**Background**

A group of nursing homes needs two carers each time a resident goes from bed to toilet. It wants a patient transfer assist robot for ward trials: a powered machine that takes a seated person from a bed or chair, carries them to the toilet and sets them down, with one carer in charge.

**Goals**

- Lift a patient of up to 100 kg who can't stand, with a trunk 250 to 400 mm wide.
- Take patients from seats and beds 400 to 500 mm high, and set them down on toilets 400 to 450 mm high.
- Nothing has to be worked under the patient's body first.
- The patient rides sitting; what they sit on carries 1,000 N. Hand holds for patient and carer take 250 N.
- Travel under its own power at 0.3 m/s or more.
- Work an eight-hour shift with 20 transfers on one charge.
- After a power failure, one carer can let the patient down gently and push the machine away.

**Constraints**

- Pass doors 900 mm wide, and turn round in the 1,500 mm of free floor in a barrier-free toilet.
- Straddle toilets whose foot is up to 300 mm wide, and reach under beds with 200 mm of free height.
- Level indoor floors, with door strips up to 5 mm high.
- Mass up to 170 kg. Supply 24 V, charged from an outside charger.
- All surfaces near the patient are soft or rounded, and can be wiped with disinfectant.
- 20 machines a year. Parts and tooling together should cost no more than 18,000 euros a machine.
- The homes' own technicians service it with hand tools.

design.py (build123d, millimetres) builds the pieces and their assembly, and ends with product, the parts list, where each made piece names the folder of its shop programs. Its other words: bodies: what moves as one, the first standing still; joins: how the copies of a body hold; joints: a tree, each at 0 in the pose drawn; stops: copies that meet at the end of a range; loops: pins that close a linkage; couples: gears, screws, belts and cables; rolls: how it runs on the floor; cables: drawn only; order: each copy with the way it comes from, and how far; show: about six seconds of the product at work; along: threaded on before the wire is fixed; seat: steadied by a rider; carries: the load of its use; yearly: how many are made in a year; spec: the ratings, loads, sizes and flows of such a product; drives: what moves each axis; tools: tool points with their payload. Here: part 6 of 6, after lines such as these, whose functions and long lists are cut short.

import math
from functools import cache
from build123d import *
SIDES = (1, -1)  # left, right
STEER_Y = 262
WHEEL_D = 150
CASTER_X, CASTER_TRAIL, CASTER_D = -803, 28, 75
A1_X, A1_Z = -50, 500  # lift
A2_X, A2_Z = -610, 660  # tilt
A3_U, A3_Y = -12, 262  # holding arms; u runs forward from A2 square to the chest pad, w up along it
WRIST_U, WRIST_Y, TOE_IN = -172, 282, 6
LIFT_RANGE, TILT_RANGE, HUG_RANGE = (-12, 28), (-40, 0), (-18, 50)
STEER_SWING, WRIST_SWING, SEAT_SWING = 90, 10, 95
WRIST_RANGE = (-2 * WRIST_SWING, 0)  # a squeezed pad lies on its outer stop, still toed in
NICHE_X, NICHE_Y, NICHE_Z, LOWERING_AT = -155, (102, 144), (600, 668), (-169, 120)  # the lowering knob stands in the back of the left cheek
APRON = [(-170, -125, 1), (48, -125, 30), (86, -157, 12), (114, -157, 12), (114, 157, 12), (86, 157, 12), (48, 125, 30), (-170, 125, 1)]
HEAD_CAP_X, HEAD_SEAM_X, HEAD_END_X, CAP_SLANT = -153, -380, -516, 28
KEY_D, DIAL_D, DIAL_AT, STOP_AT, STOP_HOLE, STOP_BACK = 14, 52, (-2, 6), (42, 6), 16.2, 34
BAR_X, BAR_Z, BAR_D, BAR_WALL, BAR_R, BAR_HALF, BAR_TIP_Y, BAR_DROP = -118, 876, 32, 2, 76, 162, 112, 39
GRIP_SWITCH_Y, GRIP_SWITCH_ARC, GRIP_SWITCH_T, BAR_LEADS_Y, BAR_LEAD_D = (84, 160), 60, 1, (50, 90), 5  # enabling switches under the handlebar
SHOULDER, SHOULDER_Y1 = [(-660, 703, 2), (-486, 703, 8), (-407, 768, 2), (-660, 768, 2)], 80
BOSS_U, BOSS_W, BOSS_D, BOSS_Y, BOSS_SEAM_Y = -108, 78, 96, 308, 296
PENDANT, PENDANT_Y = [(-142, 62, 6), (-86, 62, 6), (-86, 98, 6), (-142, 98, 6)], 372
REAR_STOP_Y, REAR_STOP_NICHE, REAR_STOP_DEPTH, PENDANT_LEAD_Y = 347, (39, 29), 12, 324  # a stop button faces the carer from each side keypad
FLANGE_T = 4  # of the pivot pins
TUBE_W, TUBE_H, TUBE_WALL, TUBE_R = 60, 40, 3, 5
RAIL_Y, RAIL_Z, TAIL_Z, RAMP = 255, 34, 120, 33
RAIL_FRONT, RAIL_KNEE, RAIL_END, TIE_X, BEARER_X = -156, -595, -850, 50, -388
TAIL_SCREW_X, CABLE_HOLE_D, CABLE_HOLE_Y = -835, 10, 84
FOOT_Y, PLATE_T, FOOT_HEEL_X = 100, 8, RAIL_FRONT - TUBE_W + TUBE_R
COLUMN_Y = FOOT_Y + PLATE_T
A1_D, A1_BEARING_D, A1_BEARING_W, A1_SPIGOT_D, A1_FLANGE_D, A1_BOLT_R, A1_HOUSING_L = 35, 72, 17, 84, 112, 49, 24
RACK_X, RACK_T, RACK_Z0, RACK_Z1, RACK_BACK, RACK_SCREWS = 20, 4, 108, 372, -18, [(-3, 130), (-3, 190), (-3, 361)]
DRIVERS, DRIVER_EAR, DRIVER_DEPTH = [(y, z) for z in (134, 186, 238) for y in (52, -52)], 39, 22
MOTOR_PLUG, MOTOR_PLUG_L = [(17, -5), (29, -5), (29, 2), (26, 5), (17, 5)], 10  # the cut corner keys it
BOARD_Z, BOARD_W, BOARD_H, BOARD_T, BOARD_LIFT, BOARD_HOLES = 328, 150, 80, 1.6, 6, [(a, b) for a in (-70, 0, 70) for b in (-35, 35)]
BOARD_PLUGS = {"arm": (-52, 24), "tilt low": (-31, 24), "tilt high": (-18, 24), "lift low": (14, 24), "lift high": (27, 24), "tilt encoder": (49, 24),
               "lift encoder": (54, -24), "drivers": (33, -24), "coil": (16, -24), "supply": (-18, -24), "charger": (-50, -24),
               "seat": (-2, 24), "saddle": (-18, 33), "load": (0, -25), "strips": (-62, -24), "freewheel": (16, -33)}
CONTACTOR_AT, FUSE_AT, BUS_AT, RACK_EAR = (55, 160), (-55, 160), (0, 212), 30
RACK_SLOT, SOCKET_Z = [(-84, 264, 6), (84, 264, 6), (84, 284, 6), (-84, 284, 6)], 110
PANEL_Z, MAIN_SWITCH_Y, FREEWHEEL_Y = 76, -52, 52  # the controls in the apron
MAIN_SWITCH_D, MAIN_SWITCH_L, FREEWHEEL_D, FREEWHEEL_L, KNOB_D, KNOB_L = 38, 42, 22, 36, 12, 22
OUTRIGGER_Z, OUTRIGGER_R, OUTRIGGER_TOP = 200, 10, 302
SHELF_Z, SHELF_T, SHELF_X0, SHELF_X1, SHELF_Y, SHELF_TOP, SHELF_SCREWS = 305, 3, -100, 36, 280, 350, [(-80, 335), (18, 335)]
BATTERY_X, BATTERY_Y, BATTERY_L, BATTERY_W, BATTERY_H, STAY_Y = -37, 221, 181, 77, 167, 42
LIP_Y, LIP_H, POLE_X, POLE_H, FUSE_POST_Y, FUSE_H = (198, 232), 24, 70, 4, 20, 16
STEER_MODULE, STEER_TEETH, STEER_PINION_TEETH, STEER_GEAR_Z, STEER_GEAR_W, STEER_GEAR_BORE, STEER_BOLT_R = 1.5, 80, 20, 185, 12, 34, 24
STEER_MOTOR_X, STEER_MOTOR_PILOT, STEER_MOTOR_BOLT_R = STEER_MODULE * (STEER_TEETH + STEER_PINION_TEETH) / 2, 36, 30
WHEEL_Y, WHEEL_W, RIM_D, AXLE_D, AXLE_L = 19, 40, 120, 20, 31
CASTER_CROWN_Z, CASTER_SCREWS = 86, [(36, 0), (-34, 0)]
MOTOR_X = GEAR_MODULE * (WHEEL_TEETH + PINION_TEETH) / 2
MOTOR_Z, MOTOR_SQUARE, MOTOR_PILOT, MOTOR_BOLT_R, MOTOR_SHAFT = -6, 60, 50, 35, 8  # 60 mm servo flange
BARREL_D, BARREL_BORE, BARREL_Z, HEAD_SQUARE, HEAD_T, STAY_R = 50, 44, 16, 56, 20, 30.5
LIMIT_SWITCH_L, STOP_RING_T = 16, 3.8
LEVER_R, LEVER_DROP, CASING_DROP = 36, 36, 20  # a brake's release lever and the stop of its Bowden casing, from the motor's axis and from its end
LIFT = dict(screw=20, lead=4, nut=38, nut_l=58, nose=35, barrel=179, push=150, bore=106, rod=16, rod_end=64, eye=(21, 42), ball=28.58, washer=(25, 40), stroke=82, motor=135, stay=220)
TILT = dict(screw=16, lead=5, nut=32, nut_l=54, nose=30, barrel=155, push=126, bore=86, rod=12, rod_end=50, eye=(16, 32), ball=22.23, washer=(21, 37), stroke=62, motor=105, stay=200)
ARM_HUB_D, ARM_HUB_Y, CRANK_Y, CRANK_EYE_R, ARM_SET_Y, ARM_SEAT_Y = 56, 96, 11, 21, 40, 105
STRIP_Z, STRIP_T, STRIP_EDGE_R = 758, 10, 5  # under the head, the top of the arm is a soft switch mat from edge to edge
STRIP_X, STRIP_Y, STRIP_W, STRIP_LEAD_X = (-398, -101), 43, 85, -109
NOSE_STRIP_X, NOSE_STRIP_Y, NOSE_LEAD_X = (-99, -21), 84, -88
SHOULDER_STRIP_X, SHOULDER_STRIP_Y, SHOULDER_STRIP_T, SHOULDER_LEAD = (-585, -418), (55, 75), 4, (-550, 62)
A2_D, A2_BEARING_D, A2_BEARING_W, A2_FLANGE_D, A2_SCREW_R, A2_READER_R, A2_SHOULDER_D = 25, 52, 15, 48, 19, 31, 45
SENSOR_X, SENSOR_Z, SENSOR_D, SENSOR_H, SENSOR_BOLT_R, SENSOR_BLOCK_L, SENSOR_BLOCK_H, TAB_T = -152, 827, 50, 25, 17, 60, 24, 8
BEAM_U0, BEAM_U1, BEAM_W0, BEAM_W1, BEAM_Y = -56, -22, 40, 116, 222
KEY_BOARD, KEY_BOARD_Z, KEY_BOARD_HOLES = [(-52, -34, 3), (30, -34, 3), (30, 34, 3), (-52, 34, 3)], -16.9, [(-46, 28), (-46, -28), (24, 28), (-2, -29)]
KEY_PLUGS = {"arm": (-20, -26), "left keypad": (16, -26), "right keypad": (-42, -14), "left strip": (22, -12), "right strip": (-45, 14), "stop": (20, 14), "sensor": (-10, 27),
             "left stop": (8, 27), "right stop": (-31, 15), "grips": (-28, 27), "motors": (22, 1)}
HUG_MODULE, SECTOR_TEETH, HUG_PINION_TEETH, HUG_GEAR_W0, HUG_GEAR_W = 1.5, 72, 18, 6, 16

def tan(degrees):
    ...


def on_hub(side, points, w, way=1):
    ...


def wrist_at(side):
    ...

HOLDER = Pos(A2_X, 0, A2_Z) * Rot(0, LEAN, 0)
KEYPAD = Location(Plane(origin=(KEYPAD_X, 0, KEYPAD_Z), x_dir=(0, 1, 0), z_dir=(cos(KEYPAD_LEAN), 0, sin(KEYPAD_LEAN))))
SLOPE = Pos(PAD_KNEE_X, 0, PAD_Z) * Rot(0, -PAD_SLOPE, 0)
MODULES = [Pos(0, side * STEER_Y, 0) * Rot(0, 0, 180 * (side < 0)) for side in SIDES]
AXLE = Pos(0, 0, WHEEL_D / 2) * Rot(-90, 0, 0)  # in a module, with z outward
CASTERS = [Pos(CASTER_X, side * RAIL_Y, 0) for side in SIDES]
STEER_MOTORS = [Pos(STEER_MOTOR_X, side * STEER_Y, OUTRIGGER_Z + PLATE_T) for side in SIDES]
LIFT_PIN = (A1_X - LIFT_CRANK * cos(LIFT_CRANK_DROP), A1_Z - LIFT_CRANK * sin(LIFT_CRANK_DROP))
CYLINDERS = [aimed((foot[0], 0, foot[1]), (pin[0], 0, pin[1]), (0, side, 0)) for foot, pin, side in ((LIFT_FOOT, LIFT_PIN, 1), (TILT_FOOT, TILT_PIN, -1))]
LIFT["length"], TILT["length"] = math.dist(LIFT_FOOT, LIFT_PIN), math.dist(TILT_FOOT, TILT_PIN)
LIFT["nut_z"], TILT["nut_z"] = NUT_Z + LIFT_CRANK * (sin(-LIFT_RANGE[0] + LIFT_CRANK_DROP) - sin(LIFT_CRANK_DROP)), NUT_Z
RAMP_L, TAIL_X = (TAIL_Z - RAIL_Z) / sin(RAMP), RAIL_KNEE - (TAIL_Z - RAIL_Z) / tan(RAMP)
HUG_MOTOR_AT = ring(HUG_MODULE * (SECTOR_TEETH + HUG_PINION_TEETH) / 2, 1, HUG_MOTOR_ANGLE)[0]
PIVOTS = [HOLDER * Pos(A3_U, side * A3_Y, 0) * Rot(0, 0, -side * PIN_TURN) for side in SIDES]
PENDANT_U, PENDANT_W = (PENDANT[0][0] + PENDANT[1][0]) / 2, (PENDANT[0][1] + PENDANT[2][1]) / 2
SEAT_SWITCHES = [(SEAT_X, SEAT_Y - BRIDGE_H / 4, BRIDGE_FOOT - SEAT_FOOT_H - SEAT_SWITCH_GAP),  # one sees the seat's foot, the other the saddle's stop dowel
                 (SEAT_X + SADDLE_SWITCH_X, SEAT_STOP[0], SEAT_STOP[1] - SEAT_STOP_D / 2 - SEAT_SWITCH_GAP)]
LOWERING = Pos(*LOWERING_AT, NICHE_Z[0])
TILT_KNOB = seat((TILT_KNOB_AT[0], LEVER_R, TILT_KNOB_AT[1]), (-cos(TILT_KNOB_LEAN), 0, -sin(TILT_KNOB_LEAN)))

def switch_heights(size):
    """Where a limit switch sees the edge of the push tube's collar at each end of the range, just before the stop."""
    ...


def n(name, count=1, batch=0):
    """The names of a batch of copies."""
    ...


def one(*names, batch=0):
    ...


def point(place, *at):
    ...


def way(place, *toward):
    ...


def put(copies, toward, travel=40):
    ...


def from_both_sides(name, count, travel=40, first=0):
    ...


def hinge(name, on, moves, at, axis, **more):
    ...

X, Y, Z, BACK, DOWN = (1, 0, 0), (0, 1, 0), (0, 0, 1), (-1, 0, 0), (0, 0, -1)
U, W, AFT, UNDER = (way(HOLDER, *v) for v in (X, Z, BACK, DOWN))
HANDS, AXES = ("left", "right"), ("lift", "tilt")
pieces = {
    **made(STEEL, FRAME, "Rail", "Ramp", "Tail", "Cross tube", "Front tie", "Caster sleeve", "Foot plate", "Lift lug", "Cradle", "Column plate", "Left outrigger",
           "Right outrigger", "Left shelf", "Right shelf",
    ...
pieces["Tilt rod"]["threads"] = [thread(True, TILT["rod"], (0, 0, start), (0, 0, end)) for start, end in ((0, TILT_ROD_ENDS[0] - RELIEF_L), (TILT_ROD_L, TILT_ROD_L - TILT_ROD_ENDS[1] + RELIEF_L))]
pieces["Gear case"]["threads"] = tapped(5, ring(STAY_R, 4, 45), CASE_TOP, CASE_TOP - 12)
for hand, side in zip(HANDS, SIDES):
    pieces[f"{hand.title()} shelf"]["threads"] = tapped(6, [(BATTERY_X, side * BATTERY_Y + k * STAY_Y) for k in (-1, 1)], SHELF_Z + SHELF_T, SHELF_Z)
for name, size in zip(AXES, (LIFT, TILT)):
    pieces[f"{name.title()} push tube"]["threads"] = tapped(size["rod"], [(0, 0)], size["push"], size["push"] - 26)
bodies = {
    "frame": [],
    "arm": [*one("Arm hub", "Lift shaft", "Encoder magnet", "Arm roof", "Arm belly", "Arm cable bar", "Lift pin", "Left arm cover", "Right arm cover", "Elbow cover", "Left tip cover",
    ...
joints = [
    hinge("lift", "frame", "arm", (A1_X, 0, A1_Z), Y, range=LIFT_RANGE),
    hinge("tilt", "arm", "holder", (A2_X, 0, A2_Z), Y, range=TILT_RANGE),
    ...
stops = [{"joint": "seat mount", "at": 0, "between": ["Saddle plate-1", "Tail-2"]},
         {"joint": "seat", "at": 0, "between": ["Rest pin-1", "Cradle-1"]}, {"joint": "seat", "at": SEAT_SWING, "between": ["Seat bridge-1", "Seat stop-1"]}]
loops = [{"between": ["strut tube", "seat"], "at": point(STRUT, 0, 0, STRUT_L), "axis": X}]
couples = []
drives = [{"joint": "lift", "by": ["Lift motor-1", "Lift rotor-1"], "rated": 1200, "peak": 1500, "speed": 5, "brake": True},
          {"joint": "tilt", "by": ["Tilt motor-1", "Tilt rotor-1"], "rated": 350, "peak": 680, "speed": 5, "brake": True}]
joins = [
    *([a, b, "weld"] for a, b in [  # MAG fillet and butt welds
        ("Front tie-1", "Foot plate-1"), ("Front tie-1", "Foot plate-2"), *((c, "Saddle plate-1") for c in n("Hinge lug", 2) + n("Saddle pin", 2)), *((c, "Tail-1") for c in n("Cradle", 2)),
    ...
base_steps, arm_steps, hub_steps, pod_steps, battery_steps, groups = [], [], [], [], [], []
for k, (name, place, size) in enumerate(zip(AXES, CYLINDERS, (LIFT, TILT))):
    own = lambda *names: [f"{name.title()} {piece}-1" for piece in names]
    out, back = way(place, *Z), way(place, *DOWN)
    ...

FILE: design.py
for k, (hand, side) in enumerate(zip(HANDS, SIDES)):
    this = lambda *names: one(*names, batch=k)
    own = lambda *names: [f"{hand.title()} {piece}-1" for piece in names]
    out, inward, outer, inner = (0, side, 0), (0, -side, 0), way(wrist_at(side), 0, side, 0), way(wrist_at(side), 0, -side, 0)
    opening = way(HOLDER, 0, 0, -side)
    lower_bearing, upper_bearing = (one("Kingpin bearing outer", "Kingpin bearing inner", batch=2 * k + level) for level in (0, 1))
    bodies[f"{hand} fork"] = [*this("Fork top", "Fork leg", "Wheel drive", "Kingpin", "Kingpin spacer", "Kingpin nut", "Steering gear"), *n("Wheel cover", 2, k), *n("Kingpin bearing inner", 2, k),
                              *(c for piece in ("Wheel drive screw", "Wheel cover screw", "Steering gear screw") for c in n(piece, 4, k))]
    bodies[f"{hand} wheel"] = this("Wheel drive shaft", "Wheel hub", "Tyre", "Wheel washer", "Wheel screw")
    bodies[f"{hand} steering pinion"] = this("Steering motor shaft", "Steering pinion", "Steering set screw")
    bodies[f"{hand} caster"] = [*this("Caster fork", "Caster cover"), *n("Caster cover screw", 2, k)]
    bodies[f"{hand} caster wheel"] = this("Caster wheel")
    bodies[f"{hand} link"] = [*this("Link", "Pivot pin", "Link key", "Sector", "Sector washer", "Sector screw", "Side keypad", "Rear stop button", "Rear stop nut", "Wrist pin", "Wrist dowel"),
                              *own("link cover"), *n("Link cover screw", 2, k)]
    bodies[f"{hand} holding pinion"] = this("Holding motor shaft", "Holding pinion", "Pinion washer", "Pinion screw")
    bodies[f"{hand} hand"] = [*this("Carrier", "Wrist cap", "Holding plate", "Bolster rib", "Rear grip", "Holding pad"), *own("shell"), *n("Grip plug", 2, k), *n("Carrier screw", 4, k), *n("Shell screw", 2, k)]
    joints += [hinge(f"{hand} steering", "frame", f"{hand} fork", (0, side * STEER_Y, OUTRIGGER_Z), Z, range=(-STEER_SWING, STEER_SWING)),
               hinge(f"{hand} steering pinion", "frame", f"{hand} steering pinion", point(STEER_MOTORS[k], 0, 0, 0), Z),
               hinge(f"{hand} wheel", f"{hand} fork", f"{hand} wheel", point(MODULES[k] * AXLE, 0, 0, WHEEL_Y + WHEEL_W / 2), Y),
               hinge(f"{hand} caster", "frame", f"{hand} caster", point(CASTERS[k], 0, 0, CASTER_CROWN_Z), Z),
               hinge(f"{hand} caster wheel", f"{hand} caster", f"{hand} caster wheel", point(CASTERS[k], -CASTER_TRAIL, 0, CASTER_D / 2), Y),
               hinge(f"{hand} holding arm", "holder", f"{hand} link", point(HOLDER, A3_U, side * A3_Y, BOSS_W), opening, range=HUG_RANGE),
               hinge(f"{hand} holding pinion", "holder", f"{hand} holding pinion", point(on_hub(side, [HUG_MOTOR_AT], BEAM_W0)[0], 0, 0, 0), opening),
               hinge(f"{hand} wrist", f"{hand} link", f"{hand} hand", point(wrist_at(side), 0, 0, BOSS_W), opening, range=WRIST_RANGE, holds_by="load")]
    stops += [{"joint": f"{hand} wrist", "at": end, "between": this("Carrier", "Link")} for end in WRIST_RANGE]
    couples += [{"follows": f"{hand} steering pinion", "drive": f"{hand} steering", "ratio": -STEER_TEETH / STEER_PINION_TEETH, "between": this("Steering pinion", "Steering gear")},
                {"follows": f"{hand} holding pinion", "drive": f"{hand} holding arm", "ratio": -SECTOR_TEETH / HUG_PINION_TEETH, "between": this("Holding pinion", "Sector")}]
    drives += [{"joint": f"{hand} steering", "by": this("Steering motor", "Steering motor shaft"), "rated": 21, "peak": 42, "speed": 60},
               {"joint": f"{hand} wheel", "by": this("Wheel drive", "Wheel drive shaft"), "rated": 10, "peak": 20, "speed": 305, "brake": True},
               {"joint": f"{hand} holding arm", "by": this("Holding motor", "Holding motor shaft"), "rated": 115, "peak": 130, "speed": 20, "brake": True}]
    joins += [*([*this(a, b), "weld"] for a, b in (("Rail", "Ramp"), ("Ramp", "Tail"), ("Caster sleeve", "Tail"), ("Fork leg", "Fork top"), ("Rear grip", "Holding plate"),
                                                  ("Bolster rib", "Holding plate"))),
              *([*this(a, b), "press"] for a, b in (("Lift bearing outer", "Lift housing"), ("Wrist dowel", "Link"), ("Pinion bush", "Motor yoke"))),
              [*this("Lift bearing inner"), "Lift shaft-1", "press"], [*this("Tilt bearing outer"), "Knuckle-1", "press"],
              *([c, *this("Steering housing"), "press"] for c in n("Kingpin bearing outer", 2, k)),
              *([c, *this("Foot plate"), "press"] for c in n("Column dowel", 2, k)), *([c, plate, "press"] for c, plate in zip(n("Pivot bush", 2, k), this("Motor yoke", "Yoke plate"))),
              *([c, *this("Motor yoke"), "press"] for c in n("Stop pin", 2, k)), *([c, "Beam-1", "press"] for c in n("Yoke dowel", 4, k)),
              *([c, *this("Rear grip"), "press"] for c in n("Grip plug", 2, k)), [*this("Harness grommet", "Column plate"), "press"],
              [*this("Tyre", "Wheel hub"), "glue"], [*this("Battery fuse", "Battery bar"), "glue"], [*this("Pinch strip"), *own("arm cover"), "glue"],
              [*this("Holding pad", "Holding plate"), "glue"], [*this("Side keypad"), *own("link cover"), "glue"], [*this("Tread"), "Foot tray-1", "glue"],
              [*this("Shoulder strip"), *own("shoulder cover"), "glue"], [*this("Axle spacer", "Tilt bearing inner"), "glue"], [*this("Grip switch"), "Handlebar-1", "glue"],
              [*this("Wrist cap", "Carrier"), "glue"]]
    groups += [
        {"group": f"{hand} rail", "steps": [{"put": this("Tail")}, put(this("Caster sleeve"), Z, 50), *[put(n("Cradle", 2), Z)] * (side > 0), put(this("Ramp"), X), put(this("Rail"), X)]},
        {"group": f"{hand} caster", "steps": [{"put": this("Caster stem", "Caster fork", "Caster wheel")}, put(this("Caster cover"), Z, 130), put(n("Caster cover screw", 2, k), Z)]},
        {"group": f"{hand} wheel", "steps": [{"put": this("Wheel hub")}, put(this("Tyre"), out, 50)]},
        {"group": f"{hand} module", "steps": [
            {"put": this("Fork top")}, put(this("Fork leg"), DOWN), put(this("Wheel drive", "Wheel drive shaft"), inward, 60), put(n("Wheel drive screw", 4, k), out),
            put([f"@{hand} wheel"], out, 60),
            put(this("Wheel washer"), out), put(this("Wheel screw"), out), put(this("Kingpin"), Z), put(this("Steering gear"), Z, 90), put(n("Steering gear screw", 4, k), Z, 50),
            *(put([c], toward, 80) for c, toward in zip(n("Wheel cover", 2, k), (out, inward))), put(n("Wheel cover screw", 4, k), Z)]},
        {"group": f"{hand} steering housing", "steps": [{"put": this("Steering housing")}, put(lower_bearing, DOWN), put(this("Kingpin spacer"), Z), put(upper_bearing, Z)]},
        {"group": f"{hand} steering motor", "steps": [{"put": this("Steering motor", "Steering motor shaft")}, put(this("Steering pinion"), DOWN),
                                                      put(this("Steering set screw"), way(Rot(0, 0, 180 / STEER_PINION_TEETH), *BACK), 15)]},
        {"group": f"{hand} lift housing", "steps": [{"put": this("Lift housing")}, put(this("Lift bearing outer", "Lift bearing inner"), inward)]},
        {"group": f"{hand} pod", "steps": [{"put": own("hood")}, put([("Pod fin-1", "Pod door-1")[k]], out), put(n("Door screw", 3, k), inward, 20), put(own("skirt"), DOWN),
                                           put(n("Hood screw", 3, k), DOWN, 20)]},
        {"group": f"{hand} shoulder", "steps": [{"put": own("shoulder cover")}, put(this("Shoulder strip"), DOWN, 10)]},
        {"group": f"{hand} lower yoke", "steps": [
            {"put": this("Motor yoke")}, put(n("Pivot bush", 2, k)[:1], W), put([*this("Pinion bush"), *n("Stop pin", 2, k)], UNDER), put(this("Holding motor", "Holding motor shaft"), W),
            put(n("Holding motor screw", 4, k), W, 150), put(this("Holding pinion"), UNDER), put(this("Pinion washer"), UNDER), put(this("Pinion screw"), UNDER)]},
        {"group": f"{hand} upper yoke", "steps": [{"put": this("Yoke plate")}, put(n("Pivot bush", 2, k)[1:], UNDER)]},
        {"group": f"{hand} hand", "steps": [
            {"put": this("Holding plate")}, put(this("Rear grip"), outer), put(this("Bolster rib"), inner, 50), put(n("Grip plug", 2, k), way(wrist_at(side), *X), 20),
            put(this("Holding pad"), inner, 50),
            put(this("Carrier"), outer), put(n("Carrier screw", 4, k), outer), put(own("shell"), outer, 60),
            put(n("Shell screw", 2, k), UNDER), put(this("Wrist cap"), outer)]},
        {"group": f"{hand} link cover", "steps": [{"put": own("link cover")}, put(this("Rear stop button"), AFT), put(this("Side keypad"), W),
                                                  {"put": this("Rear stop nut"), "path": [way(HOLDER, 31, 0, 0), [0, -side * 120, 0]]}]},
        {"group": f"{hand} pivot pin", "steps": [{"put": this("Pivot pin")}, put(this("Link key"), way(PIVOTS[k], *X), 10)]},
        {"group": f"{hand} link", "steps": [{"put": this("Link")}, put([f"@{hand} pivot pin"], W, 120), put([f"@{hand} link cover"], out), put(n("Link cover screw", 2, k), out)]},
    ]
    base_steps += [put([f"@{hand} caster"], DOWN), put(n("Column dowel", 2, k), out), put(this("Column plate"), out), put(n("Column screw", 5, k), out), put(own("outrigger"), out),
                   put(n("Outrigger screw", 4, k), out), put(this("Harness grommet"), out), put([f"@{hand} steering housing"], Z), put(n("Steering housing screw", 4, k), Z)]
    arm_steps += [put([f"@{hand} lift housing"], out), put(n("Lift housing screw", 4, k), out)]
    pod_steps += [put(this("Gear guard"), DOWN), put(n("Gear guard screw", 2, k), DOWN), put([f"@{hand} module"], DOWN, 100), put(this("Kingpin nut"), Z, 20), put(own("shelf"), out),
                  put(n("Shelf screw", 2, k), out), put([f"@{hand} steering motor"], Z, 160), put(n("Steering motor screw", 4, k), Z), put(this("Pod bracket"), out),
                  put(n("Pod bracket screw", 2, k), out)]
    battery_steps += [put(this("Battery"), Z), put(n("Battery stay", 2, k), Z), put(n("Stay nut", 2, k), DOWN, 10), put(this("Battery bar"), Z), put(n("Battery nut", 2, k), Z),
                      put(this("Battery fuse"), Z)]
    hub_steps += [put(own("tip cover"), out, 100), put(n("Tip cover screw", 2, k), out), put([f"@{hand} shoulder"], out, 200), put(n("Shoulder cover screw", 2, k), out),
                  put([f"@{hand} lower yoke"], UNDER, 170), put(n("Yoke screw", 2, 2 * k), UNDER), put([f"@{hand} link"], W, 200), put([f"@{hand} upper yoke"], W, 80),
                  put(n("Yoke screw", 2, 2 * k + 1), W),
                  put(this("Sector"), UNDER), put(this("Sector washer"), UNDER), put(this("Sector screw"), UNDER), put(own("hub cover"), out, 220), put(n("Hub cover screw", 2, k), UNDER, 60),
                  put([f"@{hand} hand"], way(wrist_at(side), *BACK), 60), put(this("Wrist pin"), UNDER, 150), put(this("Wrist dowel"), out, 30)]

FACING, BEHIND = way(KEYPAD, *Z), way(KEYPAD, *DOWN)
order = [
    *groups,
    {"group": "arm frame", "steps": [{"put": ["Arm hub-1"]}, *from_both_sides("Crank", 1, 110), put(["Arm plate-1"], Y, 60), put(["Arm roof-1"], (0, -1, 0)),
                                     put(["Arm belly-1", "Arm cable bar-1"], (0, -1, 0)), put(["Arm plate-2"], (0, -1, 0), 60)]},
    {"group": "arm", "steps": [
        {"put": ["@arm frame"]}, put(["Tilt reader-1"], (0, -1, 0)), put(n("Tilt reader screw", 2), Y), put(["Left arm cover-1"], Y, 110), put(n("Arm cover screw", 3), Y),
        put(["Tilt release knob-1"], way(TILT_KNOB, *Z)), {"put": ["Knob nut-2"], "path": [way(TILT_KNOB, 0, 0, -22), [300, 0, 0]]}, put(["@tilt cylinder"], way(CYLINDERS[1], *DOWN), 640),
        *from_both_sides("Trunnion", 1, first=2), *from_both_sides("Trunnion screw", 2, first=2),
        put(["Right arm cover-1"], (0, -1, 0), 110), put(n("Arm cover screw", 3, 1), (0, -1, 0)), put(n("Pinch strip", 2), Z), put(["Elbow cover-1"], X, 200),
        *from_both_sides("Elbow cover screw", 2), put(["Nose strip-1"], Z)]},
    {"group": "handlebar", "steps": [{"put": ["Handlebar-1"]}, put(["Bar tab-1"], DOWN), put(["Bar plug-1"], (0, -1, 0)), put(["Bar plug-2"], Y), put(n("Grip switch", 2), DOWN, 10)]},
    {"group": "beam", "steps": [{"put": ["Beam-1"]}, *(put(n("Yoke dowel", 2, k), (UNDER, W)[k % 2]) for k in range(4))]},
    {"group": "chest pad", "steps": [{"put": ["Chest plate-1"]}, put(["Chest pad-1"], AFT)]},
    {"group": "forearm pad", "steps": [{"put": ["Forearm plate-1"]}, put(["Forearm pad-1"], Z), put(["Patient grip-1"], way(SLOPE, *Z), 100),
                                       put(n("Patient grip screw", 2), way(SLOPE, *DOWN))]},
    {"group": "keypad", "steps": [{"put": ["Head cap-1"]}, put(["Bezel-1"], FACING), put(["Keymat-1"], BEHIND, 20), put(["Stop button-1"], FACING), put(["Stop button nut-1"], BEHIND, 26),
                                  put(["Keypad board-1"], BEHIND, 15),
                                  put(n("Keypad board screw", 4), BEHIND, 12)]},
    {"group": "holder", "steps": [
        {"put": ["Knuckle-1"]}, *(put(one("Tilt bearing outer", "Tilt bearing inner", batch=k), (0, side, 0)) for k, side in enumerate(SIDES)),
        put(["Encoder ring-1"], Y), *from_both_sides("Axle spacer", 1), *from_both_sides("Spine", 1), *from_both_sides("Spine screw", 3),
        put([*n("Spine block", 2), "Sensor block-1"], Z, 60), *from_both_sides("Block screw", 4), put(["Force sensor-1"], Z), put(n("Force sensor screw", 4), DOWN), put(["@handlebar"], Z),
        put(n("Bar tab screw", 4), Z),
        put(["@beam"], AFT), put(n("Beam screw", 4), AFT, 50), put(["@chest pad"], AFT), put(n("Chest plate screw", 4), U, 50), put(["@forearm pad"], W, 150),
        put(n("Forearm plate screw", 4), DOWN),
        put(["Head cover-1"], DOWN, 130), put(["Head tail-1"], DOWN, 60), put(n("Head cover screw", 6), DOWN), put(["@keypad"], way(Rot(0, CAP_SLANT, 0), *Z), 150),
        put(n("Head cap screw", 2), DOWN)]},
    {"group": "rack", "steps": [
        {"put": ["Rack-1"]}, put(["Slot edging-1"], BACK), put(n("Standoff", 6), BACK), *(put(one("Servo driver", "Motor plug", batch=k), X) for k in range(len(DRIVERS))), put(n("Driver screw", 12), X),
        put(one("Contactor", "Fuse holder", "Distribution block"), BACK), put(n("Switchgear screw", 6), BACK),
        put(["Controller board-1"], X), put(n("Controller screw", 6), X)]},
    {"group": "apron", "steps": [{"put": ["Apron-1"]}, put(["Charger socket-1"], X), put(["Charger socket nut-1"], BACK), put(["Bumper-1"], X),
                                 put(one("Main switch", "Freewheel switch"), X, 60), put(one("Main switch nut", "Freewheel switch nut"), BACK, 60)]},
    {"group": "knee cover", "steps": [{"put": ["Knee cover-1"]}, {"put": ["Lowering knob-1"], "path": [[0, 0, 26], [-80, 0, 0]]}, {"put": ["Knob nut-1"], "path": [[0, 0, -24], [120, 0, 0]]}]},
    {"group": "cushion", "steps": [{"put": ["Seat pan-1"]}, put(["Cushion-1"], Z)]},
    {"group": "seat", "steps": [{"put": ["Seat bridge-1"]}, put(["Rest pin-1", "Hinge sleeve-1"], X, 70), put(["Seat foot-1"], DOWN), put(["Strut tab-1"], X), put(["Pedal-1"], Y),
                                put(["Seat plate-1"], Z), put(n("Seat gusset", 2), BACK), put(["@cushion"], Z), put(n("Seat screw", 4), DOWN)]},
    {"group": "saddle", "steps": [
        {"put": ["Saddle plate-1"]}, put(n("Saddle pin", 2), DOWN), put(n("Hinge lug", 2), Z), put(["Seat stop-1"], BACK, 60), put(["@seat"], Z, 50), put(["Seat pin-1"], BACK, 60),
        put(n("Seat pin screw", 2), BACK), put(one("Strut rod", "Strut tube"), X), put(n("Strut screw", 2), X), {"put": ["Strut nut-1"], "path": [[-10, 0, 0], [0, 80, 0]]},
        put(["Strut nut-2"], BACK, 80)]},

    {"put": ["Cross tube-1"]}, put(n("Lift lug", 2), Z), put(n("Foot plate", 2), X, 70), put(["Front tie-1"], X, 80), put(["@left rail"], Y), put(["@right rail"], (0, -1, 0)),
    put(["Cross tube-2"], Z, 50),
    put(n("Rivet nut", 8), Z, 20), put(n("Seat switch", 2), Z), put(n("Seat switch nut", 2), Z, 20), put(["Deck-1"], Z, 150), put(n("Deck screw", 6), Z),
    put(["@lift cylinder"], Z, 100), *from_both_sides("Trunnion", 1, 26),
    *from_both_sides("Trunnion screw", 2, 15), *base_steps,
    put(["@arm"], Z, 280), put(["Lift shaft-1"], Y, 260), put(n("Hub set screw", 2), DOWN, 15), put(["Encoder magnet-1"], Y), *arm_steps, put(["Lift encoder-1"], Y),
    put(n("Lift encoder screw", 2), Y),
    put(["Lift pin-1"], Y, 120), put(n("Lift pin screw", 2), Y),
    put(["@holder"], BACK, 700), put(["Tilt axle-1"], (0, -1, 0), 150), put(n("Tilt axle screw", 2), (0, -1, 0)), put(["Tilt pin-1"], Y, 95), put(n("Tilt pin screw", 2), Y), *hub_steps,
    put(["Column cable bar-1"], X, 130), *from_both_sides("Cable bar screw", 1), put(["@rack"], X, 130), *from_both_sides("Rack screw", 3), *pod_steps, put(["@apron"], X, 280),
    put(n("Apron screw", 4), X), put(["Cowl-1"], X, 230), *from_both_sides("Cowl screw", 3, 60),
    put(["Shin cover-1"], BACK, 140), *from_both_sides("Shin cover screw", 2, 50), {"put": ["@knee cover"], "path": [[-170, 0, 0], [0, 0, -170], [0, 600, 0]]},
    *from_both_sides("Knee cover screw", 2, 50), *battery_steps,
    put(["Left rail cover-1", "Right rail cover-1"], Z, 150), *({"put": n("Rail cover screw", 2, k), "path": [[0, 0, 40], [0, side * 200, 0]]} for k, side in enumerate(SIDES)),
    put(n("Tail cover screw", 2), Z), put(n("Rail cap", 2), Y, 20), put(["Cradle cover-1"], Z), put(["Left toe guard-1"], Z, 60),
    put(["Right toe guard-1"], Z, 60), put(["Foot tray-1"], Z), {"put": n("Tray screw", 8), "path": [[0, 0, 140], [-900, 0, 0]]}, put(n("Tread", 2), Z),
    put(["@left pod"], Y, 220), put(["@right pod"], (0, -1, 0), 220), put(n("Pod screw", 4), DOWN), put(n("Pod top screw", 4), BACK),
    put(["@saddle"], Z, 60),
]


# Cables

def cable(d, finish, *stations, bend=4):
    """A cable along corners, with bends of so many diameters' radius. A body's name among them says what carries the corners after it;
    the bend at the next corner then takes all the room there is, and is the slack for the joint."""
    body, corners, owners = "frame", [], []
    for station in stations:
        if isinstance(station, str):
            body = station
        else:
            corners.append(Vector(*station))
            owners.append(body)
    legs = [b - a for a, b in zip(corners, corners[1:])]
    ways = [leg.normalized() for leg in legs]
    slack = [a != b for a, b in zip(owners, owners[1:-1])]
    reach = [0, *(0 if loose else bend * d * tan(a.get_angle(b) / 2) for a, b, loose in zip(ways, ways[1:], slack)), 0]
    room = [min(1, leg.length / max(a + b, 1e-6)) for leg, a, b in zip(legs, reach, reach[1:])]
    reach = [0, *(r * min(a, b) for r, a, b in zip(reach[1:], room, room[1:])), 0]
    through = [(owners[0], corners[0], ways[0])]
    for k in range(1, len(legs)):
        size = min(legs[k - 1].length - reach[k - 1], legs[k].length - reach[k + 1]) if slack[k - 1] else reach[k]
        through += [(owners[k - 1], corners[k] - ways[k - 1] * size, ways[k - 1]), (owners[k], corners[k] + ways[k] * size, ways[k])]
    through.append((owners[-1], corners[-1], ways[-1]))
    kept = [a for a, b in zip(through, through[1:]) if (a[1] - b[1]).length > 1] + through[-1:]
    return {"d": d, "finish": finish, "through": [[owner, [round(v, 2) for v in at], [round(v, 3) for v in toward]] for owner, at, toward in kept]}


def twin(*stations):
    """Both leads of a switch strip or ribbon, side by side."""
    return [cable(1.5, finish, *(s if isinstance(s, str) else (s[0] + off, s[1] + off, s[2]) for s in stations)) for finish, off in ((RED, 0.8), (BLUE, -0.8))]


def to_board(plug, x, z=274):
    """From the rack's slot to a socket of the controller board."""
    y, up = BOARD_PLUGS[plug]
    return [(x, y, z), (x, y, BOARD_Z + up), (BOARD_FACE, y, BOARD_Z + up)]


def behind_keypad(plug, depth=32):
    return [point(KEYPAD, *KEY_PLUGS[plug], KEY_BOARD_Z - k) for k in (6, depth)]


def from_keypad(plug, y, z=780, depth=32):
    """From a socket behind the keypad board to a lane along the floor of the head."""
    return [*behind_keypad(plug, depth), (-128, y, z)]


def through_the_pivot(k, off):
    """Along the beam, up the hub, down the pivot pin's bore and out through the link; off parts two leads that run side by side."""
    side, lane = SIDES[k], [(-15, 110, BOSS_W), (-15, 180, BOSS_W), (-17, 180, 172), (-28, 212, 172)]
    down = [point(PIVOTS[k], 0, side * off, w) for w in (172, 150, 125, BOSS_W)]
    return [*(point(HOLDER, u + off, side * y, w) for u, y, w in lane), *down[:2], f"{HANDS[k]} link", *down[2:]]


def bowden(place, size, side, *stations):
    """A casing, with bends of 50 mm, from its knob to its stop on a motor; and the wire from there to the brake's lever."""
    on_motor = lambda drop: point(place, MOTOR_X, side * LEVER_R, MOTOR_Z + size["motor"] - drop)
    body = stations[-2]
    return [cable(4, BOWDEN, *stations, on_motor(CASING_DROP), bend=12.5), cable(1.2, "steel", body, on_motor(CASING_DROP + 4), on_motor(LEVER_DROP))]


def round_the_lift(y):
    """Over the arm's cable bar, round the lift axis in a bow, and down to the column's cable bar."""
    return [(-130, y, 606), (-75, y, 544), "frame", (-300, y, 470), (-40, y, 385)]


def down_the_arm(y):
    return [(-470, y, 685), (-330, y, 712), (-224, y, 712), *round_the_lift(y)[1:]]


RED, BLUE, POWER, SIGNAL, BOWDEN = "#c0281e plastic", "#24478f plastic", "#e07a1f plastic", "grey plastic", "black rubber"
DRIVER_FACE, BOARD_FACE, POLE_Z = RACK_X + RACK_T + 30, RACK_X + RACK_T + BOARD_LIFT + BOARD_T + 7, SHELF_Z + SHELF_T + BATTERY_H + POLE_H
FRONT_POLE, BACK_POLE, FUSE_TOP = BATTERY_X + POLE_X, BATTERY_X - POLE_X, SHELF_Z + 2 * SHELF_T + BATTERY_H + FUSE_H
CONTACTOR_FACE, FUSE_FACE, BUS_FACE = RACK_X - 50, RACK_X - 26, RACK_X - 28
LOW_ROW, MIDDLE_ROW, TOP_ROW = (z for y, z in DRIVERS[::2])
FUSE_Z, BUS_Z = FUSE_AT[1], BUS_AT[1]
LIFT_AT, TILT_AT = CYLINDERS
PLUG_FACE, SWITCH_BACK, FREEWHEEL_BACK = RACK_X + RACK_T + DRIVER_DEPTH + 2 + MOTOR_PLUG_L, APRON[3][0] - MAIN_SWITCH_L, APRON[3][0] - FREEWHEEL_L
TILT_BOWDEN_BEND = 43  # from the knob's seat to where its axis meets the line of the lever
HUG_SOCKET = (A3_U + HUG_MOTOR_AT[0], A3_Y + HUG_MOTOR_AT[1] - 28)

# Supply rails
#   24 V battery: two 12 V 22 Ah in series, a 60 A fuse beside each plus pole, 6 mm2 leads. Only the charger socket (10 A) lies before the main switch;
#     behind it the fuse holder feeds the contactor (40 A) and the controller (3 A). The controller reads the battery's voltage, and its buzzer warns before it runs down.
#   24 V drives: contactor, distribution block, a 4 mm2 pair down each column of drivers; 40 A in all, as lifting and travel exclude each other. Holding motors: its 10 A way, 1 mm2.
#   5 V 1 A and 3.3 V 0.3 A: converters on the controller board; 5 V goes up the arm harness, and the keypad board makes its own 3.3 V.
# Loads: one cable to each motor carries its phases, its encoder and its brake, and ends in the driver's keyed plug; the wheel drives' plugs are put on after threading.
#   Lift motor 11 A, 14 A peak: Servo driver-1. Tilt motor 6 A, 12 A peak: Servo driver-2. Steering motors 2.5 A, 5 A peak: Servo drivers 3 and 4.
#   Wheel drives 6 A, 12 A peak: Servo drivers 5 and 6, through the kingpins. Each brake takes 0.4 A from its driver and shuts without power.
#   Holding motors 3.5 A, 4 A peak: their own drivers; 24 V goes up the arm to the left one, and across to the right. The lift starts once both report their squeeze.
#   CAN is one line with 120 ohms at each end: the six drivers, the controller, the arm harness, the keypad board, the left holding motor, and by their cross cable the right one.
#   Lift encoder, tilt reader (SSI), four limit switches, two seat switches, load pin, charger's pilot: sockets of the controller.
#   The leads in the frame's tubes and in the handlebar run in nylon sleeves, which keep them from chafing. One seat switch sees the seat down in its cradles, the other the saddle on its rail.
#   While the saddle is on, the lift stays at 0 or above; while the seat is up as well, also above a fifth of the tilt (8 degrees at -40): the right holding arm then clears it by 30 mm.
#   A broken lead reads as no saddle, so the carer confirms by a key that the seat is off before the lift goes under 0.
#   The lift also stops sinking when the load pin finds 100 N less than the arm's own weight at the chest pad.
#   Keys, side keypads, force sensor, grip switches, shoulder strips: keypad board. From behind, the carer drives and steers by the side keypads, for as long as she holds a key.
#   The handlebar counts only after a press on the front keypad, and while both grip switches are squeezed; Fz and the holder's lean take out any weight that rests on it.
#   Stop chain: 24 V from the controller, the front stop button, both rear stop buttons, the freewheel switch, the contactor's coil. No processor can bridge it.
#   Freewheel switch: at "push" it opens the coil, and feeds the wheel drivers' brake release (0.8 A) in its place. Nothing can then drive or lift,
#     and any stop button, the main switch or a flat battery shuts the brakes again.
#   Pinch strips and nose strip: one chain of twin leads from the controller to its end resistor. A touch or a broken lead on any strip stops the tilt and opens it again.
#     The last 3 degrees shut at 1 degree a second: the nose then runs on 1 mm in 0.1 s, and at full speed 5 mm, of the 7 mm that the mats give.
# Without power: the lowering knob lifts the lift motor's brake while it is pulled; the carer stands at the patient's left side, with her other hand on him.
#   The tilt release knob lets the head rise against its damper. A 4 mm key through the hole in a hub frees that holding arm.
# The cables are tied to the frame on each side of every joint, and the leads through a pivot pin twist over 150 mm; ties, lugs and the boards' plugs are not drawn
cables = [
    *(cable(6, RED, (plus, side * BATTERY_Y, POLE_Z), (plus, side * BATTERY_Y, 520), (BATTERY_X, side * (BATTERY_Y + FUSE_POST_Y), 520),
            (BATTERY_X, side * (BATTERY_Y + FUSE_POST_Y), FUSE_TOP))
      for side, plus in zip(SIDES, (BACK_POLE, FRONT_POLE))),
    cable(6, RED, (BATTERY_X, FUSE_POST_Y - BATTERY_Y, FUSE_TOP), (BATTERY_X, FUSE_POST_Y - BATTERY_Y, 520), (61, -185, 520), (61, -185, 279), (61, -76, 279), (-52, -76, 279),
          (-52, -69, FUSE_Z), (FUSE_FACE, -69, FUSE_Z)),
    cable(6, BLUE, (FRONT_POLE, BATTERY_Y, POLE_Z), (FRONT_POLE, BATTERY_Y, 510), (61, 185, 510), (61, 185, 279), (61, 76, 279), (-40, 76, 279), (-40, 20, BUS_Z), (BUS_FACE, 20, BUS_Z)),
    cable(6, "black plastic", (BATTERY_X, BATTERY_Y - FUSE_POST_Y, FUSE_TOP), (BATTERY_X, BATTERY_Y - FUSE_POST_Y, 525),
          *((x, side * y, z) for side in SIDES for x, y, z in [(78, 205, 525), (78, 205, 272), (62, 140, 268)][::side]),
          (BACK_POLE, -BATTERY_Y, 525), (BACK_POLE, -BATTERY_Y, POLE_Z)),
    *(cable(6, RED, (FUSE_FACE, y, FUSE_Z), (x, y, FUSE_Z), (x, pole, PANEL_Z), (SWITCH_BACK, pole, PANEL_Z)) for x, y, pole in ((-42, -62, MAIN_SWITCH_Y - 8), (-32, -55, MAIN_SWITCH_Y + 8))),
    cable(6, RED, (FUSE_FACE, -41, FUSE_Z), (-58, -41, FUSE_Z), (-58, 41, FUSE_Z), (CONTACTOR_FACE, 41, FUSE_Z)),
    cable(6, RED, (CONTACTOR_FACE, 69, FUSE_Z), (-56, 69, FUSE_Z), (-56, 11, BUS_Z), (BUS_FACE, 11, BUS_Z)),
    cable(4, SIGNAL, (CONTACTOR_FACE, 55, FUSE_Z), (-45, 55, FUSE_Z), (-30, 45, 269), (0, 16, 269), *to_board("coil", 54, 269)),
    cable(2.5, RED, (FUSE_FACE, -49, FUSE_Z + 4), (-20, -49, FUSE_Z + 4), (-20, -30, 269), (0, -18, 269), *to_board("supply", 54, 269)),
    cable(2.5, BLUE, (BUS_FACE, -21, BUS_Z + 4), (-22, -21, BUS_Z + 4), (-22, -22, 273), (0, -18, 273), *to_board("supply", 50, 273)),
    cable(3, RED, (APRON[3][0] - 28, -4, SOCKET_Z), (68, -4, SOCKET_Z), (68, -49, 96), (-20, -49, 96), (-20, -49, FUSE_Z - 4), (FUSE_FACE, -49, FUSE_Z - 4)),
    cable(3, BLUE, (APRON[3][0] - 28, 4, SOCKET_Z), (68, 4, SOCKET_Z), (45, -15, 96), (-22, -21, 96), (-22, -21, BUS_Z - 4), (BUS_FACE, -21, BUS_Z - 4)),
    cable(2, SIGNAL, (APRON[3][0] - 28, 0, SOCKET_Z + 5), (72, 0, SOCKET_Z + 5), (72, 0, 250), *to_board("charger", 72, 290)),
    cable(4, SIGNAL, (DRIVER_FACE, 45, TOP_ROW), (72, 45, TOP_ROW), *to_board("drivers", 72)[1:]),
    cable(4, SIGNAL, (DRIVER_FACE, 54, LOW_ROW), (80, 54, LOW_ROW), (80, -54, LOW_ROW), (DRIVER_FACE, -54, LOW_ROW)),
    cable(7, POWER, (PLUG_FACE, 75, LOW_ROW), (86, 75, LOW_ROW), (86, 77, 78), (-66, 80, 78), (-66, 80, 290), "lift cylinder", point(LIFT_AT, MOTOR_X, 0, 185),
          point(LIFT_AT, MOTOR_X, 0, MOTOR_Z + LIFT["motor"])),
    cable(7, POWER, "tilt cylinder", point(TILT_AT, MOTOR_X, 0, MOTOR_Z + TILT["motor"]), point(TILT_AT, MOTOR_X, 0, 132), "arm", (-186, -36, 622), *round_the_lift(-36), (-31, -36, 335),
          (-66, -86, 290), (-66, -86, 78), (86, -77, 78), (86, -75, LOW_ROW), (PLUG_FACE, -75, LOW_ROW)),
    cable(7, SIGNAL, "holder", *from_keypad("arm", -14, 781), (-200, -14, 781), (-290, -29, 781), (-475, -29, 781), (-505, -29, 695), (-550, -54, 676), point(HOLDER, 8, -54, 28), "arm",
          (-664, -54, 690), (-622, -54, 632), (-560, -54, 634),
          *down_the_arm(-46), (-20, -52, 274), *to_board("arm", 76)),
    cable(4, SIGNAL, "arm", (A2_X + A2_READER_R + 6, 54, A2_Z), (-520, 54, A2_Z), *down_the_arm(49), (-20, 49, 274), *to_board("tilt encoder", 64)),
    cable(4, SIGNAL, (A1_X, COLUMN_Y + A1_HOUSING_L + 7, A1_Z - 11), (A1_X, COLUMN_Y + A1_HOUSING_L + 7, 402), (A1_X, 62, 402), (-30, 60, 274), (0, 54, 274), *to_board("lift encoder", 56)),
    *twin("arm", *((STRIP_LEAD_X - 2, side * STRIP_Y, z) for side in SIDES for z in (STRIP_Z, 744)[::side])),
    *twin("arm", *((x, -STRIP_Y, z) for x, k in ((STRIP_LEAD_X + 2, 1), (NOSE_LEAD_X, -1)) for z in (STRIP_Z, 742)[::k])),
    *twin("arm", (STRIP_LEAD_X + 2, STRIP_Y, STRIP_Z), (STRIP_LEAD_X + 2, STRIP_Y, 660), *round_the_lift(STRIP_Y), (-19, 38, 282), (-5, -62, 282), *to_board("strips", 60, 282)),
    cable(3, SIGNAL, "arm", (LIFT_PIN[0], CRANK_Y + PLATE_T + FLANGE_T, LIFT_PIN[1]), (LIFT_PIN[0], 36, LIFT_PIN[1]), (-85, 36, 492), "frame", (-60, 36, 440), (-150, 36, 410), (-40, 36, 385),
          (-20, 20, 280), (-5, 5, 272), *to_board("load", 60, 272)),
    *(cable(3, SIGNAL, (x, y, top - LIMIT_SWITCH_L), *((a, y, z) for a, z in ((x, TAIL_Z - 6), (TAIL_X + 8, TAIL_Z - 6), (RAIL_KNEE, RAIL_Z))),
            *((RAIL_FRONT - TUBE_W / 2 + off, b, z) for b, z in ((y, RAIL_Z), (CABLE_HOLE_Y, RAIL_Z), (CABLE_HOLE_Y, 75))), (-80 + off, 90, 130), (-80 + off, 90, 300 - off), (-20, 8 + off, 300 - off),
            (-5, BOARD_PLUGS[plug][0], 279), *to_board(plug, 64, 279)) for (x, y, top), plug, off in zip(SEAT_SWITCHES, ("seat", "saddle"), (-2, 2))),
    cable(6, POWER, "holder", point(HOLDER, *HUG_SOCKET, 105), point(HOLDER, 4, 66, 105), point(HOLDER, -10, 58, 62), point(HOLDER, 4, 54, 28), "arm", (-664, 54, 682), (-622, 54, 632), (-560, 56, 634),
          *down_the_arm(56), (-50, 56, 330), (-50, 17, BUS_Z + 4), (BUS_FACE, 17, BUS_Z + 4)),
    cable(4, SIGNAL, "holder", *from_keypad("motors", 14, 781), (-200, 14, 781), (-290, 29, 781), (-500, 29, 781),
          *(point(HOLDER, *at) for at in ((24, 29, 137), (22, 62, 137), (14, 68, 112), (*HUG_SOCKET, 112)))),
    cable(6, POWER, "holder", *(point(HOLDER, u, side * y, w) for side in SIDES for u, y, w in [(*HUG_SOCKET, 119), (16, 90, 119), (18, 58, 131)][::side])),
    *bowden(LIFT_AT, LIFT, 1, point(LOWERING, 0, 0, -KNOB_L), (*LOWERING_AT, 490), (-165, 78, 390), "lift cylinder", point(LIFT_AT, MOTOR_X, LEVER_R, 180)),
    *bowden(TILT_AT, TILT, -1, "arm", point(TILT_KNOB, 0, 0, -KNOB_L), "tilt cylinder", point(TILT_KNOB, 0, 0, -TILT_BOWDEN_BEND)),
    cable(3, SIGNAL, (FREEWHEEL_BACK, FREEWHEEL_Y - 4, PANEL_Z), (64, FREEWHEEL_Y - 4, PANEL_Z), (64, 16, 104), *to_board("freewheel", 64, 250)),
    cable(2.5, RED, (FREEWHEEL_BACK, FREEWHEEL_Y + 4, PANEL_Z), (66, FREEWHEEL_Y + 4, PANEL_Z), (66, 63, 104), (66, 63, TOP_ROW - 3), (DRIVER_FACE, 63, TOP_ROW - 3)),
    cable(2.5, RED, *((x, side * 63, TOP_ROW + 4) for side in SIDES for x in (DRIVER_FACE, 68)[::side])),
    cable(3.5, SIGNAL, "holder", point(KEYPAD, *STOP_AT, -STOP_BACK), point(KEYPAD, *STOP_AT, -50), *behind_keypad("stop", 50)[::-1]),
    cable(4, SIGNAL, "holder", (SENSOR_X + SENSOR_D / 2 - 3, 0, SENSOR_Z + SENSOR_H / 2), (-116, 0, SENSOR_Z + SENSOR_H / 2), point(KEYPAD, *KEY_PLUGS["sensor"], -36),
          point(KEYPAD, *KEY_PLUGS["sensor"], KEY_BOARD_Z - 6)),
]
for k, end in enumerate(("low", "high")):
    lift_z, tilt_z, lane = switch_heights(LIFT)[k], switch_heights(TILT)[k], BOARD_PLUGS[f"lift {end}"][0]
    cables += [cable(2.5, SIGNAL, "lift cylinder", point(LIFT_AT, 0, BARREL_BORE / 2 + LIMIT_SWITCH_L, lift_z), point(LIFT_AT, 0, 52, lift_z), "frame", (-165, 52, 338 + 6 * k),
                     (-45, lane, 338 + 6 * k), (-5, lane, 279), *to_board(f"lift {end}", 60, 279)),
               cable(2.5, SIGNAL, "tilt cylinder", point(TILT_AT, 0, BARREL_BORE / 2 + LIMIT_SWITCH_L, tilt_z), point(TILT_AT, 0, 53 + 4 * k, tilt_z), "arm", (-150, -53 - 4 * k, 650),
                     *round_the_lift(-53 - 4 * k),
                     (-10, BOARD_PLUGS[f"tilt {end}"][0], 279), *to_board(f"tilt {end}", 60, 279))]
for k, (hand, side, module) in enumerate(zip(HANDS, SIDES, MODULES)):
    sided = lambda *corners, place=Pos(), side=side: [point(place, x, side * y, z) for x, y, z in corners]
    to_spine = lambda plug, y, lane, z=780, depth=32: ["holder", *from_keypad(f"{hand} {plug}", side * y, z, depth), *sided((-200, y, z), (-290, lane, z), (-500, lane, z))]
    cables += [
        cable(7, "black plastic", (BUS_FACE, 5 * side - 5, BUS_Z), (-38, 5 * side - 5, BUS_Z), *sided((-38, 12, 78), (84, 27, 78), (84, 27, LOW_ROW), (DRIVER_FACE, 27, LOW_ROW))),
        *(cable(d, finish, *sided((DRIVER_FACE, a, low), (80, a, low), (80, b, high), (DRIVER_FACE, b, high)))
          for d, finish, a, b in ((7, "black plastic", 36, 27), (4, SIGNAL, 45, 54)) for low, high in ((LOW_ROW, MIDDLE_ROW), (MIDDLE_ROW, TOP_ROW))),
        cable(6, POWER, *sided((PLUG_FACE, 75, MIDDLE_ROW), (82, 75, MIDDLE_ROW), (74, 88, 225), (52, 85, 262), (52, 150, 262), (52, 190, 258), (STEER_MOTOR_X, 205, 300),
                               (STEER_MOTOR_X, 215, 362), (STEER_MOTOR_X, STEER_Y, 362),
                                (STEER_MOTOR_X, STEER_Y, OUTRIGGER_Z + PLATE_T + 124))),
        cable(7, POWER, *sided((PLUG_FACE, 75, TOP_ROW), (90, 75, TOP_ROW), (90, 52, 290), (44, 72, 276), (44, 160, 276), (0, 200, 286), (0, STEER_Y, 286)), f"{hand} fork",
              point(module, 0, 0, 200), point(module, 0, 0, WHEEL_D / 2 + 42)),
        cable(3.5, SIGNAL, *to_spine("strip", 3, 34.5), *sided((12, 34.5, 137), (12, 66, 137), place=HOLDER), *sided((*SHOULDER_LEAD, 740), (*SHOULDER_LEAD, SHOULDER[0][1]))),
        cable(3.5, SIGNAL, *to_spine("keypad", 7, 38), *sided((16, 38, 141), (16, 70, 141), (16, 72, BOSS_W), place=HOLDER), *through_the_pivot(k, -1.8),
              point(PIVOTS[k], -102, -1.8 * side, BOSS_W), *sided((PENDANT_U, PENDANT_LEAD_Y, BOSS_W), (PENDANT_U, PENDANT_LEAD_Y, PENDANT[2][1]), place=HOLDER)),
        cable(3.5, SIGNAL, *to_spine("stop", 7, 38, 784, 18), *sided((18, 38, 137), (19, 70, 137), (21, 72, BOSS_W), place=HOLDER), *through_the_pivot(k, 1.8),
              point(PIVOTS[k], -92, 1.8 * side, BOSS_W), *sided((-101, 318, BOSS_W), (-101, REAR_STOP_Y - 8, PENDANT_W), place=HOLDER)),
        cable(3.5, SIGNAL, "holder", *sided(*((BAR_X, y, z) for y, z in zip((BAR_LEADS_Y[1], *BAR_LEADS_Y[::-1], BAR_LEADS_Y[0]), (BAR_Z - BAR_D / 2, BAR_Z, BAR_Z, 840)))),
              *behind_keypad("grips", 26 + 2 * side)[::-1]),
    ]

product = {
    "name": "Robot",
    "yearly": 20,
    "pieces": pieces,
    "bodies": bodies,
    "joins": joins,
    "joints": joints,
    "stops": stops,
    "loops": loops,
    "couples": couples,
    "drives": drives,
    "tools": [{"on": "Chest pad-1", "at": point(HOLDER, WRIST_U - 20, 0, BOSS_W), "payload_kg": 100}],
    "rolls": {"along": X, "wheels": [[f"{hand} {wheel}", f"{tyre}-{k + 1}"] for wheel, tyre in (("wheel", "Tyre"), ("caster wheel", "Caster wheel")) for k, hand in enumerate(HANDS)]},
    "cables": cables,
    "order": order,
    "carries": [{"on": ["Cushion-1"], "newtons": 1000}],
    "spec": {"grams": 140000, "volts": 24,
             "work": [{"drive": "lift", "by": "motor", "out": "lift", "travel": LIFT_RANGE[1] - LIFT_RANGE[0], "newtons": 780000, "rated": 1000 * drives[0]["rated"]}],
             "loads": [{"on": "Beam-1", "newtons": 1000, "way": DOWN}, {"on": "Handlebar-1", "newtons": 250, "way": BACK},
                       *({"on": c, "newtons": 500, "way": DOWN} for c in n("Bolster rib", 2))]},
    "show": [
        {"move": {"seat": SEAT_SWING}, "seconds": 0.8},
        {"move": {"lift": 6, "tilt": -26, "left holding arm": 40, "right holding arm": 40}, "seconds": 1},
        {"move": {"roll": -300}, "seconds": 1},
        {"move": {"left holding arm": -10, "right holding arm": -10}, "seconds": 1},
        {"move": {"lift": LIFT_RANGE[1], "tilt": -5}, "seconds": 1.4},
        {"move": {"seat": 0, "roll": 0}, "seconds": 1},
        {"move": {"lift": 0, "tilt": 0, "left steering": 60, "right steering": 60}, "seconds": 1},
        {"move": {"left steering": 0, "right steering": 0, "left holding arm": 0, "right holding arm": 0}, "seconds": 0.6},
    ],
}
